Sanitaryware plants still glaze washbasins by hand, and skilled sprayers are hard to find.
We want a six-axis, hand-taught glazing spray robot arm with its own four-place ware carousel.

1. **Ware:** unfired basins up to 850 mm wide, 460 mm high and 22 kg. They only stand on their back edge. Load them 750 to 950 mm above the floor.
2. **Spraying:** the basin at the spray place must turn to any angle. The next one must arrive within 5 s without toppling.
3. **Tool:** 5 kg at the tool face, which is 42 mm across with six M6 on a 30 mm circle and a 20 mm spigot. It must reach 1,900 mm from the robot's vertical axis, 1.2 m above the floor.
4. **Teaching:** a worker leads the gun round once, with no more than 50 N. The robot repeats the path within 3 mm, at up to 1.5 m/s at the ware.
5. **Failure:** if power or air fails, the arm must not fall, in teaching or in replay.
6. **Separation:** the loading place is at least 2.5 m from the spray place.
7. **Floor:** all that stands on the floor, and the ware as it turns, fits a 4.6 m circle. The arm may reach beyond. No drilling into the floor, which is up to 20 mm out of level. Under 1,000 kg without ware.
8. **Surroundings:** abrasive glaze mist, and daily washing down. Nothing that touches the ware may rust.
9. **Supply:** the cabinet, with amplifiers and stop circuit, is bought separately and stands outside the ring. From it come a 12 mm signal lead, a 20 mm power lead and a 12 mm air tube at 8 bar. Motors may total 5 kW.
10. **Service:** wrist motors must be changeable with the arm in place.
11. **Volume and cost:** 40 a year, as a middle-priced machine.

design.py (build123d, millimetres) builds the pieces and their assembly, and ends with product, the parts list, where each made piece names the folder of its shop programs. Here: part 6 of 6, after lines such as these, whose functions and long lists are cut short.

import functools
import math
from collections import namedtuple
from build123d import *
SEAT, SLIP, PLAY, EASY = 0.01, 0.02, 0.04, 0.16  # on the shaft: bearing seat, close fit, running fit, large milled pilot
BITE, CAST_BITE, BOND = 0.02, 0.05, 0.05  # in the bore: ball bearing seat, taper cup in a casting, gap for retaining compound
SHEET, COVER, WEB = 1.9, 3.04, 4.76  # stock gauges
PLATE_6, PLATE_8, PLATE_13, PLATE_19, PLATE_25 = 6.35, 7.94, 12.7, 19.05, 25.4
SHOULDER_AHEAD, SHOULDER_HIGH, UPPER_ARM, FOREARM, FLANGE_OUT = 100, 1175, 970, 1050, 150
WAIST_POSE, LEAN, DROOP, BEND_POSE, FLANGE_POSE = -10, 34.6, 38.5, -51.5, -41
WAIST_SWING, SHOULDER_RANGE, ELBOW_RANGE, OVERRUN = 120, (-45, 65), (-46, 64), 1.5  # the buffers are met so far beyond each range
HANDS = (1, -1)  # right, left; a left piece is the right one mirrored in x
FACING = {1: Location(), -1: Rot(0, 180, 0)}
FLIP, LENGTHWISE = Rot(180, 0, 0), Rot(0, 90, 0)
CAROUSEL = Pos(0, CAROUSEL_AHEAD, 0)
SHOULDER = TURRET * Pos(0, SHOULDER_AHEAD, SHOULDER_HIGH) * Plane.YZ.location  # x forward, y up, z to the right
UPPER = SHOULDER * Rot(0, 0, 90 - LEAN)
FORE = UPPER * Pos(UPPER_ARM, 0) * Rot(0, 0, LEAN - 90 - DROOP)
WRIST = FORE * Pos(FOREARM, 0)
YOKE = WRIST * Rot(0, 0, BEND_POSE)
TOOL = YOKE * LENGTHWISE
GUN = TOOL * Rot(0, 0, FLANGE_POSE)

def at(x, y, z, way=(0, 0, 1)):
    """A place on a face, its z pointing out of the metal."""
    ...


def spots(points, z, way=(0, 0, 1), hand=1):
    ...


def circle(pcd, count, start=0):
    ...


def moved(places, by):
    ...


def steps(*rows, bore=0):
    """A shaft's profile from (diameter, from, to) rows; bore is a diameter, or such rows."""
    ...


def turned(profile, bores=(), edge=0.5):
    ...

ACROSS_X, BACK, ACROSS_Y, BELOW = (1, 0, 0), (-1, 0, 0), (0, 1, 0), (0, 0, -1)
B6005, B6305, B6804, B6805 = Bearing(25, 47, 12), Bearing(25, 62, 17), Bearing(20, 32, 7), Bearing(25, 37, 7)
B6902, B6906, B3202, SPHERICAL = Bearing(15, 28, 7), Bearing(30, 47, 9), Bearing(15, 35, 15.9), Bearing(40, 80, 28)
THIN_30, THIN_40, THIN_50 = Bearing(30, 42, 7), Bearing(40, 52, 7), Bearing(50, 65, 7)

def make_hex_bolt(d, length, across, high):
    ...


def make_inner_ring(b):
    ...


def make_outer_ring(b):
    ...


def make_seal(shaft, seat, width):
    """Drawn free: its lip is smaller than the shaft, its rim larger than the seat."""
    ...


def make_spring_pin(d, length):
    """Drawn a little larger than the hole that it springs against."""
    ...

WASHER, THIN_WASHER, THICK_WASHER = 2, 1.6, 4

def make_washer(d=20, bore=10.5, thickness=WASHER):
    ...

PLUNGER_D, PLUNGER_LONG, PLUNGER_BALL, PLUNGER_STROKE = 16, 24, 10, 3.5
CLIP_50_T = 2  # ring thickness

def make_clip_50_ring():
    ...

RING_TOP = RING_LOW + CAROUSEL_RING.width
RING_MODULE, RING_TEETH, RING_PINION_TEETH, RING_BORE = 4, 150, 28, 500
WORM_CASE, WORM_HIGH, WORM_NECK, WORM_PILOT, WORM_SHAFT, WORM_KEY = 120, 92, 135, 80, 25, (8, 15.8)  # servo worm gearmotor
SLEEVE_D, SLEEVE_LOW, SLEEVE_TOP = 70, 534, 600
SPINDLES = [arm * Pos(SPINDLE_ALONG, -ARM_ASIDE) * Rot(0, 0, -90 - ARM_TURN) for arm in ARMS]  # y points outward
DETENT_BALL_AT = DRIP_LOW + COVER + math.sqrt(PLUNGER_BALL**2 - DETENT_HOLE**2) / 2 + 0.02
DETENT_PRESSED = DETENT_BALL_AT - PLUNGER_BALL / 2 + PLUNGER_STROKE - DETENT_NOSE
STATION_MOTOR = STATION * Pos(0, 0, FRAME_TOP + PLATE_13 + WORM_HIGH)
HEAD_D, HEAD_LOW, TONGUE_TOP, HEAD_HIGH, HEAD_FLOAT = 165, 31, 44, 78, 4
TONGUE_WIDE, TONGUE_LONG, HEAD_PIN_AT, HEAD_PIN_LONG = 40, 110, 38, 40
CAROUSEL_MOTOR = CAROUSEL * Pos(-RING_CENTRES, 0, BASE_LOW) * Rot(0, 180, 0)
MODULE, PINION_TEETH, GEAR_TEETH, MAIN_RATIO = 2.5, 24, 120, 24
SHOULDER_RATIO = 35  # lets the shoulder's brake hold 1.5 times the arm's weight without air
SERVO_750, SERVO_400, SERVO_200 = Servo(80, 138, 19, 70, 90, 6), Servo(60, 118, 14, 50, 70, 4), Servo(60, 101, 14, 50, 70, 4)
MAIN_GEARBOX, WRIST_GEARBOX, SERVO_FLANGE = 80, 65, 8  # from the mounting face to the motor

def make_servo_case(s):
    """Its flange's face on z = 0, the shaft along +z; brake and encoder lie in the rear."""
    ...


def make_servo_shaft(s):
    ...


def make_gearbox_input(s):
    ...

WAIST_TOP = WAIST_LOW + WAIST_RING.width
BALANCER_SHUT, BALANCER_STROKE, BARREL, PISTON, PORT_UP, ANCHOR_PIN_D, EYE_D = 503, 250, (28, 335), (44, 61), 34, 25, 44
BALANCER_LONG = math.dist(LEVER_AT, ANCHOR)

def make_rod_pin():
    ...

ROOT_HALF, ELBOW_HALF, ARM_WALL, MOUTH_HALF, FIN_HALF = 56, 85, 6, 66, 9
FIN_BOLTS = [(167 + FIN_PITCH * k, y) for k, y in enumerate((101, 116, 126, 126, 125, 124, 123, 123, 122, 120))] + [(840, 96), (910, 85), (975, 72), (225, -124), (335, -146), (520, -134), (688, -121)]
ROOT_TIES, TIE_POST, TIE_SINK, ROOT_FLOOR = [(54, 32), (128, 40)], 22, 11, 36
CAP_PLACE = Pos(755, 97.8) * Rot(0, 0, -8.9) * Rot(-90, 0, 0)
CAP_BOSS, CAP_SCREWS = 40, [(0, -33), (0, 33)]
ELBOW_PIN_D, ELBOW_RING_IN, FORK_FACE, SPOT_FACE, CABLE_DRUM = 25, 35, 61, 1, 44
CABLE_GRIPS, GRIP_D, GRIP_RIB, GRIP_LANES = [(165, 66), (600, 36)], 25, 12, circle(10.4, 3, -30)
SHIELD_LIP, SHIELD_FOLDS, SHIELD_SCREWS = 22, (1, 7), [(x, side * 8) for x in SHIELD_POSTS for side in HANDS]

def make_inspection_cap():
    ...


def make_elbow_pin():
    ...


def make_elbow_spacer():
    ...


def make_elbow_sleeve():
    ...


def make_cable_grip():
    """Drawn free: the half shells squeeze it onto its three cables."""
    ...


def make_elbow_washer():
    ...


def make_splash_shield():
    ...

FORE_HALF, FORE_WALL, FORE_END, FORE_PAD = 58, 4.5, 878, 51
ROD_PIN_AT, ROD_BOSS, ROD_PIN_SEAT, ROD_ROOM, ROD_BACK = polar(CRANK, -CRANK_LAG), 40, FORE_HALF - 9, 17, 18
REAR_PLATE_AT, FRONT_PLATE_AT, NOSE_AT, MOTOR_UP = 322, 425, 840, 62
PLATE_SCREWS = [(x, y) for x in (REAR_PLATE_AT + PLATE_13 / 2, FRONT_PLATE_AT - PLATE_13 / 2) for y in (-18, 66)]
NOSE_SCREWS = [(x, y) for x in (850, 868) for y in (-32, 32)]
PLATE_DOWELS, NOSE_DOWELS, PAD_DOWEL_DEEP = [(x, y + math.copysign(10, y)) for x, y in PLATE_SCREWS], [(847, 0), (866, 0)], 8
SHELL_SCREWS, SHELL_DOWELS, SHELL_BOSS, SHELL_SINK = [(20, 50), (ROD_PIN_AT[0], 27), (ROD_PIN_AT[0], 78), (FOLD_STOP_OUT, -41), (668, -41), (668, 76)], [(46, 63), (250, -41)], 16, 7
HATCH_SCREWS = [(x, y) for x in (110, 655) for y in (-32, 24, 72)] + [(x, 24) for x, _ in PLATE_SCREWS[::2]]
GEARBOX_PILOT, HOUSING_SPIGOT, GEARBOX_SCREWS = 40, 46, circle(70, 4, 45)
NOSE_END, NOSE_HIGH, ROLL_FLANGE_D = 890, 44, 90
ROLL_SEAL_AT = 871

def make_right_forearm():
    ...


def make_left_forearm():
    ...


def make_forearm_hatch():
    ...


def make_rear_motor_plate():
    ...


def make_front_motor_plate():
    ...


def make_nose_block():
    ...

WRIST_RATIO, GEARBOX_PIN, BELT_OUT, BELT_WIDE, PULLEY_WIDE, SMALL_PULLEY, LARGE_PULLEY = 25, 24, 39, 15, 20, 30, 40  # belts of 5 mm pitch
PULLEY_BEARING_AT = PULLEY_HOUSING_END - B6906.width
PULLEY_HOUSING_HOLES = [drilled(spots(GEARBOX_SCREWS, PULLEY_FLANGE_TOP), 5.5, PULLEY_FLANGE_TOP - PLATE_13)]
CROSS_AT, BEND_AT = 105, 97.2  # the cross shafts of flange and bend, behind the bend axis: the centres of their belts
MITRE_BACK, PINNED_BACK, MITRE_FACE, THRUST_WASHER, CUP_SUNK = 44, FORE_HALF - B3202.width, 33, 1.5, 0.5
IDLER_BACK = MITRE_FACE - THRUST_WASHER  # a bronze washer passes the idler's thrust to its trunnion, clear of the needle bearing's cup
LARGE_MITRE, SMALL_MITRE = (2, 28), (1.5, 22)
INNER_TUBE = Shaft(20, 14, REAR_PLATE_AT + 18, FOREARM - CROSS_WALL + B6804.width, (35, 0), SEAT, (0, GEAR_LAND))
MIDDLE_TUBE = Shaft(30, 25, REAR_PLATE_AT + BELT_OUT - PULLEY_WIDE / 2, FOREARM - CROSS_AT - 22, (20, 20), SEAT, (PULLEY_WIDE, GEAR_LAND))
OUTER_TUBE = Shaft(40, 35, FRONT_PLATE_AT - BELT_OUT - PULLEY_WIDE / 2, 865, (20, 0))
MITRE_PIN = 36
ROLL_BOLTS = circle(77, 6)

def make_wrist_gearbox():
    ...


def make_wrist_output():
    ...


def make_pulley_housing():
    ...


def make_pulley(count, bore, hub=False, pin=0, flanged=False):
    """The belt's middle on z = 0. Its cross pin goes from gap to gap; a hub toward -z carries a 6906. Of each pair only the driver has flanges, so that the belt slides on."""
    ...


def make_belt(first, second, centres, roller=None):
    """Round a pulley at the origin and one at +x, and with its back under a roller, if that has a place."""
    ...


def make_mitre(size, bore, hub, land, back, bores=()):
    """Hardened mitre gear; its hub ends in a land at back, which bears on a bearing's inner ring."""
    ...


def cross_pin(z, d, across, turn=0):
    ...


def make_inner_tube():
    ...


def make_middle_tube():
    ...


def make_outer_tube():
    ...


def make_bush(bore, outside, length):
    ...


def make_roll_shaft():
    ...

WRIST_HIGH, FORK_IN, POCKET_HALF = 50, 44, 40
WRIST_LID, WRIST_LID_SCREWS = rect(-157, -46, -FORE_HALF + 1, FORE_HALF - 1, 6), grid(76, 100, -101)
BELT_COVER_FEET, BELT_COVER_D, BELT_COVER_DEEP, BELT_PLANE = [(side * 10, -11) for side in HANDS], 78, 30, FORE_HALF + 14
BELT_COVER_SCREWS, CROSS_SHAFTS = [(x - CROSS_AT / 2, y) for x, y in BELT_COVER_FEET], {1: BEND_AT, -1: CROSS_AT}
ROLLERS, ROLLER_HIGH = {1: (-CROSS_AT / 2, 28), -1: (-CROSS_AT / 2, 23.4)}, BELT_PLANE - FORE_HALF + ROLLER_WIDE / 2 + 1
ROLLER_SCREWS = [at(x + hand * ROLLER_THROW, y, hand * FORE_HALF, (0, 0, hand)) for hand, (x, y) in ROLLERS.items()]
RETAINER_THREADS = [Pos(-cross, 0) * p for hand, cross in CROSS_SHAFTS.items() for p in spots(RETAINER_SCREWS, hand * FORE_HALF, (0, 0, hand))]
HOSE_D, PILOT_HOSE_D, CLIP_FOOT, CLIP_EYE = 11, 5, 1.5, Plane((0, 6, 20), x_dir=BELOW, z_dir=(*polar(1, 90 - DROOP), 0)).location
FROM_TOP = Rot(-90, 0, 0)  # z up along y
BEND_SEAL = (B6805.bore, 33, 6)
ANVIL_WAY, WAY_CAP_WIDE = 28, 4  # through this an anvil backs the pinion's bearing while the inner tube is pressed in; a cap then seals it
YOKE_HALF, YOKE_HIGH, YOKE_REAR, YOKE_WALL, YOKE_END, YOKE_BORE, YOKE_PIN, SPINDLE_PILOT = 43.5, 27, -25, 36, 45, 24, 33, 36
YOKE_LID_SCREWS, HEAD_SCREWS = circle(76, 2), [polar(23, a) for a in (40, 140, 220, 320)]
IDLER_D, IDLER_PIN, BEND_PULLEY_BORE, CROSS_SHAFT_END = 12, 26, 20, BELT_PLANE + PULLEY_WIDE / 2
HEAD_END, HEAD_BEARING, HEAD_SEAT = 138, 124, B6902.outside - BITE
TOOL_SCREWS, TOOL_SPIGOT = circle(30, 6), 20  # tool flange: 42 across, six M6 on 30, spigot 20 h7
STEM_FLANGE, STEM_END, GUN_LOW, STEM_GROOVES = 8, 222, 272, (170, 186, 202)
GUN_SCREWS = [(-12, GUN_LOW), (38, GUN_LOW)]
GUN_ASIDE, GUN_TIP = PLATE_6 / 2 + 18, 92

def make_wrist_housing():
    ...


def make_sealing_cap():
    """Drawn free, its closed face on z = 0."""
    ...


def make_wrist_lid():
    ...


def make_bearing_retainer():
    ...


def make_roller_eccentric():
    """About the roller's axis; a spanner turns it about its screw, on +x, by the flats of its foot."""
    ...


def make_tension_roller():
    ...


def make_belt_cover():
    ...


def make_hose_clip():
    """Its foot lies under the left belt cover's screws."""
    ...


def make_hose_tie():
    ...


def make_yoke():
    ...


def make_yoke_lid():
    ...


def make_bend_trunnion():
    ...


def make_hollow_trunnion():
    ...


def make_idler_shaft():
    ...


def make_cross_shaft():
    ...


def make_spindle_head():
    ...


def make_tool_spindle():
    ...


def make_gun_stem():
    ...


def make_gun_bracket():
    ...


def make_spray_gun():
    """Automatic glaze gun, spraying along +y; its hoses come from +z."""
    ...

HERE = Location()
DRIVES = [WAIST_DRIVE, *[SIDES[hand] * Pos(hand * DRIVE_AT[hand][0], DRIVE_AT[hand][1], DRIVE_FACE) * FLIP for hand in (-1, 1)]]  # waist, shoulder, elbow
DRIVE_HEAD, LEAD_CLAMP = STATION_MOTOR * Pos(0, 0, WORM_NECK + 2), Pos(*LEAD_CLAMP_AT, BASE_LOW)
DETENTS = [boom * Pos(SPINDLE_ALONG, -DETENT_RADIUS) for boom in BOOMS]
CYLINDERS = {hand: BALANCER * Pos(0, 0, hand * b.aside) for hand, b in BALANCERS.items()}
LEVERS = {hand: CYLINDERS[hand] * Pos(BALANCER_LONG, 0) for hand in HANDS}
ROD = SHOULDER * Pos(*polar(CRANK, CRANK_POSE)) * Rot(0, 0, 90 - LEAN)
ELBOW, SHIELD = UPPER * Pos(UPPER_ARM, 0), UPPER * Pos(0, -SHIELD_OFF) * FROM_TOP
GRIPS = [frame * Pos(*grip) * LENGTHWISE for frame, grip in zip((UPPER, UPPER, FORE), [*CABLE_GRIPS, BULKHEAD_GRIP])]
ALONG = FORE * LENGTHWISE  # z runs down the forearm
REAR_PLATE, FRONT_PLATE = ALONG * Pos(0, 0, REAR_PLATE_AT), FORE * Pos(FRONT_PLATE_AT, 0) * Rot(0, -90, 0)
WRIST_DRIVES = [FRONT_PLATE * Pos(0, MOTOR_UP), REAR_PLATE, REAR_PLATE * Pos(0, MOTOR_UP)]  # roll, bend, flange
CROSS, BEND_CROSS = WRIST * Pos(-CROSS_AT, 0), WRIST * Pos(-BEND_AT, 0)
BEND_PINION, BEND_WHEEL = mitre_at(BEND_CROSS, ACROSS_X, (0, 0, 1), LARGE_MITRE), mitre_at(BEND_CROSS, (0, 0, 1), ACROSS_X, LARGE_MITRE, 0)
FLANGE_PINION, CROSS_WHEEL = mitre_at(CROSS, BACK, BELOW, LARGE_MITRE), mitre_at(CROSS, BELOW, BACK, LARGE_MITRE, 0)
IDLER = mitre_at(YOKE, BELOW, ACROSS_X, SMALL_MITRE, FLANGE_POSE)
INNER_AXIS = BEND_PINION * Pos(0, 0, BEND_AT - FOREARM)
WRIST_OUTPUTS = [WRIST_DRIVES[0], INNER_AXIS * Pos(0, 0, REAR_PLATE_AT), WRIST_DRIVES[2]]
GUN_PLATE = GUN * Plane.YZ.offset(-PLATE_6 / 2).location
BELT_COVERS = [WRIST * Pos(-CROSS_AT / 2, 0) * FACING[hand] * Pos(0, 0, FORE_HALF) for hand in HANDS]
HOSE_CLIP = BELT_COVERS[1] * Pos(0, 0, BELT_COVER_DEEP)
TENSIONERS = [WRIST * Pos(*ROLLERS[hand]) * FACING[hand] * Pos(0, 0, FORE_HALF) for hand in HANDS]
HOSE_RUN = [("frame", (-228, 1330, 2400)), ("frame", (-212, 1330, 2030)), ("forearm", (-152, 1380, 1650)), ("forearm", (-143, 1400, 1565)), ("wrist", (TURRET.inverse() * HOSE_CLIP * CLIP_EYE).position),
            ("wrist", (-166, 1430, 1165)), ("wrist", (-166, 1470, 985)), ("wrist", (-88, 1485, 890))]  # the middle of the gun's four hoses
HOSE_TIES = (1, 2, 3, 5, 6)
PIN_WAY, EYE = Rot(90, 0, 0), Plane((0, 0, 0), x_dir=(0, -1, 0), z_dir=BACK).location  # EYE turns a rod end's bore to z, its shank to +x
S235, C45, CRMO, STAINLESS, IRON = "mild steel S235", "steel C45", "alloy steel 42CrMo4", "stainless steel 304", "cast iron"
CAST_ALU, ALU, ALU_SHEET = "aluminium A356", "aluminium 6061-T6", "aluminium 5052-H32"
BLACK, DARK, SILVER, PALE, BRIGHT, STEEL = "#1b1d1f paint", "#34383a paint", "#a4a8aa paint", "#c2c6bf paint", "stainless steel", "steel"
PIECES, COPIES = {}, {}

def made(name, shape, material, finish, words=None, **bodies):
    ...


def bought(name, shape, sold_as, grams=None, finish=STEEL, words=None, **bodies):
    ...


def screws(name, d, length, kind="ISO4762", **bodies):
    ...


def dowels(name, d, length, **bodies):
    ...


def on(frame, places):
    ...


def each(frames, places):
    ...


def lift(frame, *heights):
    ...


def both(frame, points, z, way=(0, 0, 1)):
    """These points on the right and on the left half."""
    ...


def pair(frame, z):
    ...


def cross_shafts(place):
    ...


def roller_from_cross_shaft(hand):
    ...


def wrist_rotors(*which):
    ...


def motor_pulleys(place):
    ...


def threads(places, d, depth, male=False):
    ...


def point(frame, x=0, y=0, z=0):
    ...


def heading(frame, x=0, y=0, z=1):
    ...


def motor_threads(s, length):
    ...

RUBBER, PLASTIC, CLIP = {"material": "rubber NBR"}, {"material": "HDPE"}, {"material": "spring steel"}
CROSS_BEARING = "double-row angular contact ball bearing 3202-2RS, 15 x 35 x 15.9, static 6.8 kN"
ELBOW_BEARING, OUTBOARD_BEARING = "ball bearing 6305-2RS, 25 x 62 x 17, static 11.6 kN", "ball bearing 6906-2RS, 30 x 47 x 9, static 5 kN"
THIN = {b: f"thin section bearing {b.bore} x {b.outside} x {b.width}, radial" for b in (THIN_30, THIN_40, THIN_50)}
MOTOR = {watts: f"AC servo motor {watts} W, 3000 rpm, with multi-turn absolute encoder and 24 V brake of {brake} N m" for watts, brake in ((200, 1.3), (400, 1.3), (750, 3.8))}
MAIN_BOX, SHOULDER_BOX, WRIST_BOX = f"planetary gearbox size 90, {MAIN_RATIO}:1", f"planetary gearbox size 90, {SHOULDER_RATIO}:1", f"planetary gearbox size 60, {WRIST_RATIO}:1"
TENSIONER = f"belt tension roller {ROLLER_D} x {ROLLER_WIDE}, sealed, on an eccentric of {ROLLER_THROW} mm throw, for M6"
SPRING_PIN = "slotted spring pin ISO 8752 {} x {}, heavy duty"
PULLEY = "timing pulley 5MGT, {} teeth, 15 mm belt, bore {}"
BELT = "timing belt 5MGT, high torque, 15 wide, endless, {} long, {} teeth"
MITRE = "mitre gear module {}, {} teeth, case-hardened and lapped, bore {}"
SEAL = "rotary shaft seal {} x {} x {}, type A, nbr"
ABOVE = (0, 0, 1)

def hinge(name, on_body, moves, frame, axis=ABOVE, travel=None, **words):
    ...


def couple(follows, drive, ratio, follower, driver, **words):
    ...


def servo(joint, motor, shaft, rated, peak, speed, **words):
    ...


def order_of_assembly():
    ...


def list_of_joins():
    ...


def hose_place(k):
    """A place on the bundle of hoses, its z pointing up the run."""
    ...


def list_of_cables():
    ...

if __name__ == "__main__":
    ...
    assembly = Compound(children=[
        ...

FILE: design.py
        *screws("Fin screw", 6, 16, upper_arm=on(UPPER, spots(FIN_BOLTS, -FIN_HALF, BELOW))),  # Fin screw
        *screws("Root screw", 10, 70, upper_arm=on(UPPER, spots(ROOT_TIES, TIE_SINK - ROOT_HALF, BELOW))),  # Root screw
        *bought("Cable grip", make_cable_grip(), f"split rubber cable grip for a {GRIP_D} mm hole and three cables of 8 mm", 10, "black rubber", RUBBER, upper_arm=GRIPS[:2], forearm=GRIPS[2]),  # Cable grip
        *made("Inspection cap", make_inspection_cap(), ALU, DARK, upper_arm=UPPER * CAP_PLACE * Pos(0, 0, CAP_BOSS)),  # Inspection cap
        *screws("Cap screw", 4, 12, upper_arm=on(UPPER * CAP_PLACE, spots(CAP_SCREWS, CAP_BOSS + 5.5))),  # Cap screw
        *made("Splash shield", make_splash_shield(), ALU_SHEET, PALE, upper_arm=SHIELD),  # Splash shield
        *screws("Shield screw", 5, 10, "ISO7380", upper_arm=on(SHIELD, spots(SHIELD_SCREWS, -SHEET, BELOW))),  # Shield screw
        *made("Elbow pin", make_elbow_pin(), C45, STEEL, upper_arm=ELBOW),  # Elbow pin
        *made("Elbow washer", make_elbow_washer(), STAINLESS, BRIGHT, upper_arm=pair(ELBOW, ELBOW_HALF - SPOT_FACE)),  # Elbow washer
        *screws("Elbow screw", 10, 25, upper_arm=pair(ELBOW, ELBOW_HALF - SPOT_FACE + 5)),  # Elbow screw
        *made("Elbow spacer", make_elbow_spacer(), STAINLESS, BRIGHT, upper_arm=pair(ELBOW, 0)),  # Elbow spacer
        *made("Elbow sleeve", make_elbow_sleeve(), ALU, "aluminium", upper_arm=ELBOW),  # Elbow sleeve
        *bought("Elbow inner ring", make_inner_ring(B6305), ELBOW_BEARING, 80, upper_arm=pair(FORE, ELBOW_RING_IN)),  # Elbow inner ring
        *bought("Elbow outer ring", make_outer_ring(B6305), ELBOW_BEARING, 150, forearm=pair(FORE, ELBOW_RING_IN)),  # Elbow outer ring
        *made("Right forearm", make_right_forearm(), CAST_ALU, DARK, forearm=FORE),  # Right forearm
        *made("Left forearm", make_left_forearm(), CAST_ALU, DARK, forearm=FORE * FACING[-1]),  # Left forearm
        *made("Rod pin", make_rod_pin(), CRMO, STEEL, forearm=FORE * Pos(*ROD_PIN_AT)),  # Rod pin
        *bought("Rod pin washer", make_washer(23, 8.4, THICK_WASHER), "hardened clamping washer DIN 6340 M8, 23 x 4", 11, "zinc steel", forearm=both(FORE, [ROD_PIN_AT], ROD_PIN_SEAT)),  # Rod pin washer
        *screws("Rod pin screw", 8, 16, "ISO7380", forearm=both(FORE, [ROD_PIN_AT], ROD_PIN_SEAT + THICK_WASHER)),  # Rod pin screw
        *screws("Forearm screw", 5, 16, "ISO7380", forearm=both(FORE, PLATE_SCREWS + NOSE_SCREWS, FORE_HALF)),  # Forearm screw
        *screws("Shell screw", 6, 65, forearm=on(FORE, spots(SHELL_SCREWS, SHELL_SINK - FORE_HALF, BELOW))),  # Shell screw
        *dowels("Shell dowel", 6, 16, forearm=on(FORE, spots(SHELL_DOWELS, -8))),  # Shell dowel
        *dowels("Pad dowel", 4, 14, forearm=on(FORE, spots(PLATE_DOWELS + NOSE_DOWELS, FORE_HALF - 14))),  # Pad dowel
        *made("Forearm hatch", make_forearm_hatch(), ALU_SHEET, DARK, forearm=FORE * Pos(0, 0, FORE_HALF)),  # Forearm hatch
        *screws("Hatch screw", 4, 6, "ISO7380", forearm=on(FORE, spots(HATCH_SCREWS, FORE_HALF + SHEET))),  # Hatch screw
        *made("Rear motor plate", make_rear_motor_plate(), ALU, "aluminium", forearm=REAR_PLATE),  # Rear motor plate
        *made("Front motor plate", make_front_motor_plate(), ALU, "aluminium", forearm=FRONT_PLATE),  # Front motor plate
        *bought("Wrist gearbox", make_wrist_gearbox(), WRIST_BOX, 750, words={"threads": motor_threads(SERVO_200, WRIST_GEARBOX) + threads(spots(GEARBOX_SCREWS, 0), 5, 9)}, forearm=WRIST_DRIVES),  # Wrist gearbox
        *bought("Wrist gearbox output", make_wrist_output(), WRIST_BOX, 140, roll_pulley=WRIST_OUTPUTS[0], inner_tube=WRIST_OUTPUTS[1], flange_pulley=WRIST_OUTPUTS[2]),  # Wrist gearbox output
        *bought("Wrist gearbox input", make_gearbox_input(SERVO_200), WRIST_BOX, 100, **wrist_rotors(0, 1, 2)),  # Wrist gearbox input
        *bought("Wrist gearbox screw", make_hex_bolt(5, 20, 8, 3.5), "ISO4017 M5x20", forearm=on(WRIST_DRIVES[1], spots(GEARBOX_SCREWS, PLATE_13))),  # Wrist gearbox screw
        *made("Pulley housing", make_pulley_housing(), ALU, "aluminium", forearm=WRIST_DRIVES[::2]),  # Pulley housing
        *bought("Pulley housing screw", make_hex_bolt(5, 30, 8, 3.5), "ISO4017 M5x30", forearm=each(WRIST_DRIVES[::2], PULLEY_HOUSING_HOLES[0].places)),  # Pulley housing screw
        *bought("Pulley outer ring", make_outer_ring(B6906), OUTBOARD_BEARING, 30, forearm=each(WRIST_DRIVES[::2], [Pos(0, 0, PULLEY_BEARING_AT)])),  # Pulley outer ring
        *bought("Pulley inner ring", make_inner_ring(B6906), OUTBOARD_BEARING, 20, **motor_pulleys(Pos(0, 0, PULLEY_BEARING_AT))),  # Pulley inner ring
        *bought("Roll motor", make_servo_case(SERVO_400), MOTOR[400], 1600, "black paint", forearm=WRIST_DRIVES[0] * Pos(0, 0, -WRIST_GEARBOX)),  # Roll motor
        *bought("Roll motor shaft", make_servo_shaft(SERVO_400), MOTOR[400], 75, **wrist_rotors(0)),  # Roll motor shaft
        *bought("Wrist motor", make_servo_case(SERVO_200), MOTOR[200], 1200, "black paint", forearm=each(WRIST_DRIVES[1:], [Pos(0, 0, -WRIST_GEARBOX)])),  # Wrist motor
        *bought("Wrist motor shaft", make_servo_shaft(SERVO_200), MOTOR[200], 75, **wrist_rotors(1, 2)),  # Wrist motor shaft
        *screws("Wrist motor screw", 4, 16, forearm=each(WRIST_DRIVES, spots(circle(SERVO_200.pcd, 4, 45), -WRIST_GEARBOX - SERVO_FLANGE, BELOW))),  # Wrist motor screw
        *bought("Motor pulley", make_pulley(SMALL_PULLEY, 14, hub=True, pin=5, flanged=True), PULLEY.format(SMALL_PULLEY, 14) + ", flanged, hub 30 k6", 95, "aluminium", **motor_pulleys(Pos(0, 0, BELT_OUT))),  # Motor pulley
        *bought("Pulley pin", make_spring_pin(5, 40), SPRING_PIN.format(5, 40), 4, **motor_pulleys(Pos(0, 0, BELT_OUT) * PIN_WAY)),  # Pulley pin
        *bought("Outer pulley", make_pulley(LARGE_PULLEY, OUTER_TUBE.d + BOND), PULLEY.format(LARGE_PULLEY, OUTER_TUBE.d), 100, "aluminium", wrist=FRONT_PLATE * Pos(0, 0, BELT_OUT)),  # Outer pulley
        *bought("Middle pulley", make_pulley(LARGE_PULLEY, MIDDLE_TUBE.d + BOND), PULLEY.format(LARGE_PULLEY, MIDDLE_TUBE.d), 130, "aluminium", middle_tube=REAR_PLATE * Pos(0, 0, BELT_OUT)),  # Middle pulley
        *bought("Tube belt", make_belt(LARGE_PULLEY, SMALL_PULLEY, MOTOR_UP), BELT.format(300, 60), 17, "black rubber", {**RUBBER, "flexible": True}, forearm=each([FRONT_PLATE, REAR_PLATE], [Pos(0, 0, BELT_OUT) * Rot(0, 0, 90)])),  # Tube belt
        *made("Outer tube", make_outer_tube(), S235, STEEL, wrist=ALONG * Pos(0, 0, OUTER_TUBE.start)),  # Outer tube
        *made("Middle tube", make_middle_tube(), S235, STEEL, middle_tube=ALONG * Pos(0, 0, MIDDLE_TUBE.start)),  # Middle tube
        *made("Inner tube", make_inner_tube(), S235, STEEL, inner_tube=INNER_AXIS * Pos(0, 0, INNER_TUBE.start)),  # Inner tube
        *bought("Coupling pin", make_spring_pin(5, 24), SPRING_PIN.format(5, 24), 2.4, inner_tube=WRIST_OUTPUTS[1] * Pos(0, 0, GEARBOX_PIN) * PIN_WAY),  # Coupling pin
        *bought("Outer bush", make_bush(30, 35, 20), "sintered bronze bush 30 x 35 x 20", 35, "bronze", wrist=ALONG * Pos(0, 0, OUTER_TUBE.start)),  # Outer bush
        *bought("Middle bush", make_bush(20, 25, 20), "sintered bronze bush 20 x 25 x 20", 24, "bronze", middle_tube=lift(ALONG, MIDDLE_TUBE.start, MIDDLE_TUBE.end - 20)),  # Middle bush
        *bought("Tube outer ring", make_outer_ring(THIN_40), THIN[THIN_40], 18, forearm=FRONT_PLATE * Pos(0, 0, PLATE_13 - THIN_40.width)),  # Tube outer ring
        *bought("Tube inner ring", make_inner_ring(THIN_40), THIN[THIN_40], 13, wrist=FRONT_PLATE * Pos(0, 0, PLATE_13 - THIN_40.width)),  # Tube inner ring
        *made("Nose block", make_nose_block(), ALU, DARK, forearm=ALONG),  # Nose block
        *bought("Roll outer ring", make_outer_ring(THIN_50), THIN[THIN_50], 30, forearm=lift(ALONG, NOSE_AT, 863)),  # Roll outer ring
        *bought("Roll inner ring", make_inner_ring(THIN_50), THIN[THIN_50], 22, wrist=lift(ALONG, NOSE_AT, 863)),  # Roll inner ring
        *bought("Roll seal", make_seal(60, 80, 8), SEAL.format(60, 80, 8), 24, "black rubber", RUBBER, forearm=ALONG * Pos(0, 0, ROLL_SEAL_AT)),  # Roll seal
        *bought("Roll circlip", make_clip_50_ring(), "shaft circlip DIN 471 50 x 2, groove 47 x 2.15", 10, "blackened steel", CLIP, wrist=ALONG * Pos(0, 0, NOSE_AT - CLIP_50_T)),  # Roll circlip
        *made("Roll shaft", make_roll_shaft(), C45, STEEL, wrist=ALONG),  # Roll shaft
        *screws("Roll shaft screw", 5, 16, wrist=on(ALONG, spots(ROLL_BOLTS, 885.5, BELOW))),  # Roll shaft screw
        *bought("Middle outer ring", make_outer_ring(THIN_30), THIN[THIN_30], 14, wrist=FLANGE_PINION * Pos(0, 0, MITRE_BACK)),  # Middle outer ring
        *bought("Middle inner ring", make_inner_ring(THIN_30), THIN[THIN_30], 10, middle_tube=FLANGE_PINION * Pos(0, 0, MITRE_BACK)),  # Middle inner ring
        *made("Wrist housing", make_wrist_housing(), ALU, BLACK, wrist=WRIST),  # Wrist housing
        *made("Wrist lid", make_wrist_lid(), ALU_SHEET, BLACK, wrist=WRIST * FROM_TOP * Pos(0, 0, WRIST_HIGH)),  # Wrist lid
        *screws("Wrist lid screw", 4, 10, "ISO7380", wrist=on(WRIST * FROM_TOP, spots(WRIST_LID_SCREWS, WRIST_HIGH + COVER))),  # Wrist lid screw
        *bought("Flange pinion", make_mitre(LARGE_MITRE, MIDDLE_TUBE.d + BOND, 42, 34, MITRE_BACK), MITRE.format(*LARGE_MITRE, 30), 140, middle_tube=FLANGE_PINION),  # Flange pinion
        *bought("Cross wheel", make_mitre(LARGE_MITRE, B3202.bore, 32, 20, PINNED_BACK, cross_pin(MITRE_PIN, 5, 32)), MITRE.format(*LARGE_MITRE, B3202.bore), 180, **cross_shafts(HERE)),  # Cross wheel
        *made("Cross shaft", make_cross_shaft(), C45, STEEL, **cross_shafts(HERE)),  # Cross shaft
        *bought("Cross pin", make_spring_pin(5, 32), SPRING_PIN.format(5, 32), 3, **cross_shafts(Pos(0, 0, MITRE_PIN) * PIN_WAY)),  # Cross pin
        *bought("Cross outer ring", make_outer_ring(B3202), CROSS_BEARING, 44, wrist=each([BEND_WHEEL, CROSS_WHEEL], [Pos(0, 0, PINNED_BACK)])),  # Cross outer ring
        *bought("Cross inner ring", make_inner_ring(B3202), CROSS_BEARING, 22, **cross_shafts(Pos(0, 0, PINNED_BACK))),  # Cross inner ring
        *made("Bearing retainer", make_bearing_retainer(), STAINLESS, BRIGHT, wrist=[BEND_CROSS * Pos(0, 0, FORE_HALF), CROSS * Pos(0, 0, -FORE_HALF - COVER)]),  # Bearing retainer
        *screws("Retainer screw", 4, 10, "ISO7380", wrist=on(WRIST, moved(RETAINER_THREADS, COVER))),  # Retainer screw
        *bought("Bend pinion", make_mitre(LARGE_MITRE, INNER_TUBE.d, 32, 23.5, PINNED_BACK, cross_pin(MITRE_PIN, 5, 32)), MITRE.format(*LARGE_MITRE, 20), 170, inner_tube=BEND_PINION),  # Bend pinion
        *bought("Bend pin", make_spring_pin(5, 32), SPRING_PIN.format(5, 32), 3, inner_tube=BEND_PINION * Pos(0, 0, MITRE_PIN) * PIN_WAY),  # Bend pin
        *bought("Pinion outer ring", make_outer_ring(B6804), "BEARING 6804", wrist=BEND_PINION * Pos(0, 0, PINNED_BACK)),  # Pinion outer ring
        *bought("Pinion inner ring", make_inner_ring(B6804), "BEARING 6804", inner_tube=BEND_PINION * Pos(0, 0, PINNED_BACK)),  # Pinion inner ring
        *bought("Sealing cap", make_sealing_cap(), f"gearbox end cap {ANVIL_WAY} x {WAY_CAP_WIDE}, nbr on a steel cup", 4, "black rubber", RUBBER, wrist=WRIST * at(-FORK_IN, 0, 0, ACROSS_X)),  # Sealing cap
        *bought("Bend outer ring", make_outer_ring(B6805), "BEARING 6805", wrist=pair(WRIST, FORE_HALF - B6805.width)),  # Bend outer ring
        *bought("Bend inner ring", make_inner_ring(B6805), "BEARING 6805", yoke=pair(WRIST, FORE_HALF - B6805.width)),  # Bend inner ring
        *made("Yoke", make_yoke(), ALU, "aluminium", yoke=YOKE),  # Yoke
        *made("Yoke lid", make_yoke_lid(), ALU_SHEET, "aluminium", yoke=TOOL * Pos(0, 0, YOKE_REAR - COVER)),  # Yoke lid
        *screws("Yoke lid screw", 4, 10, "ISO7380", yoke=on(TOOL, spots(YOKE_LID_SCREWS, YOKE_REAR - COVER, BELOW))),  # Yoke lid screw
        *bought("Bend seal", make_seal(*BEND_SEAL), SEAL.format(*BEND_SEAL), 3, "black rubber", RUBBER, wrist=pair(WRIST, FORK_IN + 0.5)),  # Bend seal
        *made("Bend trunnion", make_bend_trunnion(), STAINLESS, BRIGHT, yoke=YOKE),  # Bend trunnion
        *bought("Trunnion pin", make_spring_pin(6, 50), SPRING_PIN.format(6, 50) + ", stainless", 7, BRIGHT, yoke=each(lift(YOKE, YOKE_PIN, BELT_PLANE), [PIN_WAY])),  # Trunnion pin
        *made("Hollow trunnion", make_hollow_trunnion(), C45, STEEL, yoke=YOKE * FLIP),  # Hollow trunnion
        *bought("Idler needle bearing", turned(steps((16, 0, 10), bore=IDLER_D + 0.03), edge=0.3), "drawn cup needle bearing HK1210, 12 x 16 x 10", 5, yoke=lift(IDLER, MITRE_FACE + CUP_SUNK, FORE_HALF - 9)),  # Idler needle bearing
        *bought("Thrust washer", make_washer(24, IDLER_D + 0.2, THRUST_WASHER), "sintered bronze thrust washer 12 x 24 x 1.5", 3.5, "bronze", yoke=IDLER * Pos(0, 0, IDLER_BACK)),  # Thrust washer
        *made("Idler shaft", make_idler_shaft(), C45, STEEL, idler=IDLER),  # Idler shaft
        *bought("Idler mitre", make_mitre(SMALL_MITRE, 12, 22, 18, IDLER_BACK, cross_pin(IDLER_PIN, 4, 22, 90)), MITRE.format(*SMALL_MITRE, 12), 55, idler=IDLER),  # Idler mitre
        *bought("Tool mitre", make_mitre(SMALL_MITRE, 12, 22, 18, YOKE_WALL, cross_pin(IDLER_PIN, 4, 22)), MITRE.format(*SMALL_MITRE, 12) + ", long hub", 60, flange=GUN),  # Tool mitre
        *bought("Small mitre pin", make_spring_pin(4, 22), SPRING_PIN.format(4, 22), 1.5, idler=IDLER * Pos(0, 0, IDLER_PIN) * Rot(0, 0, 90) * PIN_WAY, flange=GUN * Pos(0, 0, IDLER_PIN) * PIN_WAY),  # Small mitre pin
        *bought("Cross pulley", make_pulley(SMALL_PULLEY, B3202.bore + SLIP, pin=5, flanged=True), PULLEY.format(SMALL_PULLEY, B3202.bore) + ", flanged", 80, "aluminium", **cross_shafts(Pos(0, 0, BELT_PLANE))),  # Cross pulley
        *bought("Idler pulley", make_pulley(SMALL_PULLEY, IDLER_D + SEAT, pin=4), PULLEY.format(SMALL_PULLEY, IDLER_D), 85, "aluminium", idler=IDLER * Pos(0, 0, BELT_PLANE)),  # Idler pulley
        *bought("Bend pulley", make_pulley(LARGE_PULLEY, BEND_PULLEY_BORE, pin=6), PULLEY.format(LARGE_PULLEY, BEND_PULLEY_BORE), 145, "aluminium", yoke=YOKE * Pos(0, 0, BELT_PLANE)),  # Bend pulley
        *bought("Cross pulley pin", make_spring_pin(5, 40), SPRING_PIN.format(5, 40), 4, **cross_shafts(Pos(0, 0, BELT_PLANE) * PIN_WAY)),  # Cross pulley pin
        *bought("Idler pulley pin", make_spring_pin(4, 40), SPRING_PIN.format(4, 40), 2.5, idler=IDLER * Pos(0, 0, BELT_PLANE) * PIN_WAY),  # Idler pulley pin
        *bought("Flange belt", make_belt(SMALL_PULLEY, SMALL_PULLEY, CROSS_AT, roller_from_cross_shaft(-1)), BELT.format(365, 73), 20, "black rubber", {**RUBBER, "flexible": True}, wrist=CROSS * Pos(0, 0, -BELT_PLANE)),  # Flange belt
        *bought("Bend belt", make_belt(SMALL_PULLEY, LARGE_PULLEY, BEND_AT, roller_from_cross_shaft(1)), BELT.format(375, 75), 21, "black rubber", {**RUBBER, "flexible": True}, wrist=BEND_CROSS * Pos(0, 0, BELT_PLANE)),  # Bend belt
        *bought("Roller eccentric", make_roller_eccentric(), TENSIONER, 38, wrist=TENSIONERS),  # Roller eccentric
        *bought("Tension roller", make_tension_roller(), TENSIONER, 40, wrist=TENSIONERS),  # Tension roller
        *screws("Roller screw", 6, 35, "ISO7380", wrist=on(WRIST, moved(ROLLER_SCREWS, ROLLER_HIGH))),  # Roller screw
        *made("Belt cover", make_belt_cover(), "PA12", BLACK, wrist=BELT_COVERS),  # Belt cover
        *bought("Hose clip", make_hose_clip(), "stainless hose guide, eye 23, on a foot for two M4 screws", 18, BRIGHT, {"material": STAINLESS}, wrist=HOSE_CLIP),  # Hose clip
        *bought("Hose tie", make_hose_tie(), "hook-and-loop cable tie, 16 wide", 2, "black plastic", {"material": "PA6", "flexible": True}, **{body: [hose_place(k) for k in HOSE_TIES if HOSE_RUN[k][0] == body] for body in ("frame", "forearm", "wrist")}),  # Hose tie
        *screws("Belt cover screw", 4, 40, wrist=[WRIST * p for hand in HANDS for p in spots(BELT_COVER_SCREWS, hand * (FORE_HALF + BELT_COVER_DEEP) - CLIP_FOOT * (hand < 0), (0, 0, hand))]),  # Belt cover screw
        *made("Spindle head", make_spindle_head(), ALU, "aluminium", yoke=TOOL),  # Spindle head
        *screws("Spindle head screw", 4, 16, yoke=on(TOOL, spots(HEAD_SCREWS, YOKE_WALL, BELOW))),  # Spindle head screw
        *bought("Tool outer ring", make_outer_ring(B6902), "BEARING 6902", yoke=lift(TOOL, YOKE_WALL, HEAD_BEARING)),  # Tool outer ring
        *bought("Tool inner ring", make_inner_ring(B6902), "BEARING 6902", flange=lift(TOOL, YOKE_WALL, HEAD_BEARING)),  # Tool inner ring
        *bought("Tool seal", make_seal(20, 35, 7), SEAL.format(20, 35, 7), 6, "black rubber", RUBBER, yoke=TOOL * Pos(0, 0, HEAD_END - 7)),  # Tool seal
        *made("Tool spindle", make_tool_spindle(), STAINLESS, BRIGHT, flange=GUN),  # Tool spindle
        *made("Gun stem", make_gun_stem(), STAINLESS, BRIGHT, flange=GUN),  # Gun stem
        *screws("Tool screw", 6, 16, flange=on(GUN, spots(TOOL_SCREWS, FLANGE_OUT + STEM_FLANGE))),  # Tool screw
        *made("Gun bracket", make_gun_bracket(), STAINLESS, BRIGHT, flange=GUN_PLATE),  # Gun bracket
        *bought("Spray gun", make_spray_gun(), "automatic air spray gun for ceramic glaze, 1.8 mm nozzle", 750, BRIGHT, {"threads": threads([at(-18, y, 0, BACK) for y, _ in GUN_SCREWS], 5, 9)}, flange=GUN * Pos(GUN_ASIDE, 0, GUN_LOW)),  # Spray gun
        *screws("Gun screw", 5, 12, flange=on(GUN_PLATE, spots(GUN_SCREWS, 0, BELOW))),  # Gun screw
    ])

    MAIN_AXES = ("waist", "shoulder", "elbow")
    product = {
        "name": "Ceramic glazing spray robot on a four-arm carousel",
        "yearly": 40,
        "pieces": PIECES,
        "bodies": {body: [f"{name}-{k + 1}" for name, rows in COPIES.items() for k, row in enumerate(rows) if row[0] == body] for body in dict.fromkeys(row[0] for rows in COPIES.values() for row in rows)},
        # Screws in moving links and in through holes go in with thread-locker, and the milled joints of covers and half shells get liquid gasket
        "joins": list_of_joins(),
        "joints": [
            hinge("carousel", "frame", "carousel", CAROUSEL * Pos(0, 0, RING_TOP)),
            hinge("carousel pinion", "frame", "carousel pinion", CAROUSEL_MOTOR * Pos(0, 0, WORM_NECK), BELOW),
            hinge("drive head", "frame", "drive head", STATION_MOTOR * Pos(0, 0, WORM_NECK)),
            {**hinge("head float", "drive head", "head float", DRIVE_HEAD * Pos(0, 0, HEAD_PIN_AT), ACROSS_Y, (-HEAD_FLOAT, HEAD_FLOAT), after={"carousel": 45}), "type": "slide"},
            *[hinge(f"spindle {k + 1}", "carousel", f"spindle {k + 1}", SPINDLES[k] * Pos(0, 0, SLEEVE_TOP), holds_by=[f"Detent ball-{k + 1}", f"Drip disc-{k + 1}"]) for k in range(4)],
            *[{**hinge(f"detent {k + 1}", "carousel", f"detent {k + 1}", place * Pos(0, 0, DETENT_BALL_AT), travel=(-DETENT_PRESSED, PLUNGER_STROKE - DETENT_PRESSED)), "type": "slide"} for k, place in enumerate(DETENTS)],
            hinge("waist", "frame", "turret", Pos(0, 0, WAIST_TOP), travel=(-WAIST_SWING - WAIST_POSE, WAIST_SWING - WAIST_POSE)),
            # Each of the next two ranges holds with the other joint as drawn; the elbow's sector keeps their sum within the shoulder's range
            hinge("shoulder", "turret", "upper arm", SHOULDER, travel=SHOULDER_RANGE),
            hinge("elbow", "upper arm", "forearm", FORE, travel=ELBOW_RANGE),
            hinge("roll", "forearm", "wrist", ALONG * Pos(0, 0, NOSE_END), travel=(-360, 360)),
            hinge("bend", "wrist", "yoke", WRIST, travel=(-105 - BEND_POSE, 105 - BEND_POSE)),
            hinge("flange", "yoke", "flange", TOOL * Pos(0, 0, HEAD_BEARING), travel=(-360, 360)),
            hinge("crank", "turret", "crank", SHOULDER),
            hinge("push rod", "crank", "push rod", ROD),

            *[hinge(f"{side} cylinder", "turret", f"{side} cylinder", CYLINDERS[hand]) for side, hand in zip(("right", "left"), HANDS)],
            *[{**hinge(f"{side} piston", f"{side} cylinder", f"{side} piston", LEVERS[hand] * Pos(-250, 0), ACROSS_X, (BALANCER_SHUT - BALANCER_LONG, BALANCER_SHUT + BALANCER_STROKE - BALANCER_LONG)), "type": "slide"} for side, hand in zip(("right", "left"), HANDS)],
            # Each pinion moves as one with its clutch and gearbox output, as it does in replay; in teaching the clutch parts them
            *[hinge(f"{axis} {part}", carrier, f"{axis} {part}", drive * Pos(0, 0, z), way) for axis, carrier, drive, way in zip(MAIN_AXES, ("frame", "turret", "turret"), DRIVES, (ABOVE, ABOVE, BELOW)) for part, z in (("pinion", 0), ("rotor", -MAIN_GEARBOX))],
            hinge("roll pulley", "forearm", "roll pulley", WRIST_DRIVES[0], BELOW),
            hinge("bend shaft", "wrist", "bend shaft", BEND_WHEEL * Pos(0, 0, FORE_HALF)),
            hinge("inner tube", "wrist", "inner tube", BEND_PINION * Pos(0, 0, PINNED_BACK)),
            hinge("idler", "yoke", "idler", IDLER * Pos(0, 0, FORK_IN), BELOW),
            hinge("cross shaft", "wrist", "cross shaft", CROSS_WHEEL * Pos(0, 0, FORE_HALF), BELOW),
            hinge("middle tube", "wrist", "middle tube", FLANGE_PINION * Pos(0, 0, MITRE_BACK), BELOW),
            hinge("flange pulley", "forearm", "flange pulley", WRIST_DRIVES[2]),
            *[hinge(f"{axis} rotor", "forearm", f"{axis} rotor", drive * Pos(0, 0, -WRIST_GEARBOX), way) for axis, drive, way in zip(("roll", "bend", "flange"), WRIST_DRIVES, (BELOW, ABOVE, ABOVE))],
        ],
        "stops": [{"joint": "head float", "at": side * HEAD_FLOAT, "between": ["Drive head-1", "Drive hub-1"]} for side in HANDS],
        "loops": [{"between": between, "at": point(place), "axis": heading(place)} for between, place in ((["push rod", "forearm"], ROD * Pos(UPPER_ARM, 0)), (["right piston", "crank"], LEVERS[1]), (["left piston", "upper arm"], LEVERS[-1]))],
        "couples": [
            couple("carousel pinion", "carousel", -RING_TEETH / RING_PINION_TEETH, "Carousel pinion-1", "Ring gear-1"),
            *[couple(f"{axis} pinion", joint, -GEAR_TEETH / PINION_TEETH, f"Drive pinion-{k + 1}", gear) for k, (axis, joint, gear) in enumerate(zip(MAIN_AXES, ("waist", "shoulder", "crank"), ("Waist gear-1", "Shoulder sector-1", "Elbow sector-1")))],
            *[couple(f"{axis} rotor", f"{axis} pinion", ratio, f"{box} gearbox input-{n}", f"{box} gearbox output-{n}", unit=True)
              for axis, ratio, box, n in zip(MAIN_AXES, (MAIN_RATIO, SHOULDER_RATIO, MAIN_RATIO), ("Main", "Shoulder", "Main"), (1, 1, 2))],
            couple("roll pulley", "roll", None, "Motor pulley-1", "Outer pulley-1", belt="Tube belt-1"),
            couple("bend shaft", "bend", None, "Cross pulley-1", "Bend pulley-1", belt="Bend belt-1"),
            couple("inner tube", "bend shaft", -1, "Bend pinion-1", "Cross wheel-1"),
            couple("idler", "flange", 1, "Idler mitre-1", "Tool mitre-1"),
            couple("cross shaft", "idler", None, "Cross pulley-2", "Idler pulley-1", belt="Flange belt-1"),
            couple("middle tube", "cross shaft", -1, "Flange pinion-1", "Cross wheel-2"),
            couple("flange pulley", "middle tube", None, "Motor pulley-2", "Middle pulley-1", belt="Tube belt-2"),
            *[couple(f"{axis} rotor", joint, WRIST_RATIO, f"Wrist gearbox input-{k + 1}", f"Wrist gearbox output-{k + 1}", unit=True) for k, (axis, joint) in enumerate((("roll", "roll pulley"), ("bend", "inner tube"), ("flange", "flange pulley")))],
        ],
        "followers": [{"joint": "spindle 1", "between": ["Drive dog-1", "Drive head-1"], "pushed": True},
                      *[{"joint": f"detent {k + 1}", "between": [f"Detent ball-{k + 1}", f"Drip disc-{k + 1}"], "toward": -1} for k in range(4)]],
        "drives": [
            servo("waist", "Main motor-1", "Main motor shaft-1", 260, 700, 120),
            servo("shoulder", "Main motor-2", "Main motor shaft-2", 378, 700, 100),  # the cabinet limits its peak
            servo("elbow", "Main motor-3", "Main motor shaft-3", 260, 700, 120, **{"with": "shoulder"}),
            servo("roll", "Roll motor-1", "Roll motor shaft-1", 31.5, 60, 540),  # what its belt bears
            servo("bend", "Wrist motor-1", "Wrist motor shaft-1", 18, 36, 540, **{"with": "roll"}),
            servo("flange", "Wrist motor-2", "Wrist motor shaft-2", 8, 16, 540, **{"with": "bend"}),  # what the small mitres bear; its motor turns with the roll too
            servo("carousel", "Worm gearmotor-1", "Worm output shaft-1", 230, 600, 30, brake=False),  # slow enough for a basin that only stands on its edge
            servo("drive head", "Worm gearmotor-2", "Worm output shaft-2", 45, 120, 180, brake=False),
        ],
        "tools": [{"on": "Tool spindle-1", "at": point(GUN, 0, 0, FLANGE_OUT), "payload_kg": 5}],
        # Rails, all from the cabinet, whose stop circuit cuts the amplifiers and the 24 V, so that brakes and clutches close:
        #   motor power, 3 x 230 V, 4.4 A (13 at peak) for each main motor and 2.8 (8) for each small one, brakes and earth, by the M40 socket;
        #   24 V DC, 4.5 A, for clutches, encoders and valves, and all signals, by the M32 socket; air, 8 bar, by the inlet, through the receiver.
        # Each of the eight motors has its own amplifier and one 8 mm hybrid cable (power, earth, brake, encoder); its absolute encoder keeps its zero without power:
        #   waist: through the grommet; shoulder: up the waist into the left pod; elbow: on through the turret's conduit;
        #   roll, bend and flange: up the waist and the upper arm; carousel: the base's conduit; ware spindle: the outrigger.
        # The clutch board fuses the 24 V at 5 A, and that of encoders and valves at 2 A. Two force-guided relays release the three clutches (1.2 A each, J4 to J6), one in their plus
        # and one in their minus; each is held by its own channel of the teach key (J2) and the enabling switch (J3), the first also by both regulators' pressure switches (J7).
        # The clutches' switches and both relays' break contacts lie in one loop to the cabinet, which replays only while it is closed. The three ring encoders' data, four pressure
        # set-points, both valves' lines and the holder sensor's (J12) pass between J8, the waist's encoder (J9) and the splitter's trunk (J10), which also takes J5 to J7 up to the turret.
        # The cabinet holds the pilot valve on while both pressure switches are closed; a pressure too low or too high, a stop or a power cut shuts all four cylinder ports.
        # For service, the shop's lock-out valve vents the receiver through the inlet, as does the dump valve; the gauge shows it, and each blocking valve's button bleeds its chamber.
        # The teach handle, with trigger and enabling switch, belongs to the cabinet and has its own lead; it is clamped on the gun's stem only to teach.
        # In teaching, and only while that switch is held, the cabinet lets the wrist's motors carry the gun's weight and most of the drag, with at most 18 N m each for roll and bend and 4 for the flange.
        # Glaze and atomising air hang from the booth's roof, which isn't drawn. What runs inside the conduits ends at their glands
        "cables": list_of_cables(),
        "order": order_of_assembly(),
        "show": [
            {"move": {"waist": 22, "shoulder": 8, "elbow": 10, "bend": 20, "flange": 41}, "seconds": 0.8},
            {"move": {"waist": -2, "shoulder": 12, "elbow": 20, "roll": 25, "bend": 5, "flange": 70}, "seconds": 0.8},
            {"move": {"waist": 10, "shoulder": 25, "elbow": -8, "roll": -25, "bend": 40, "flange": 20, "drive head": 180}, "seconds": 1.2},
            {"move": {"waist": -30, "shoulder": 40, "elbow": 0, "roll": 0, "bend": 60, "flange": 0, "drive head": 360}, "seconds": 1.2},
            {"move": {"carousel": 90}, "seconds": 3},
        ],
        # Mass: estimated, 375 kg for the robot, and 455 for the carousel, frame and pedestal that are drawn with it.
        "spec": {"grams": 830000, "volts": 230, "watts": 3850, "mates": [["Tool spindle-1", "PCD 30"]]},
    }
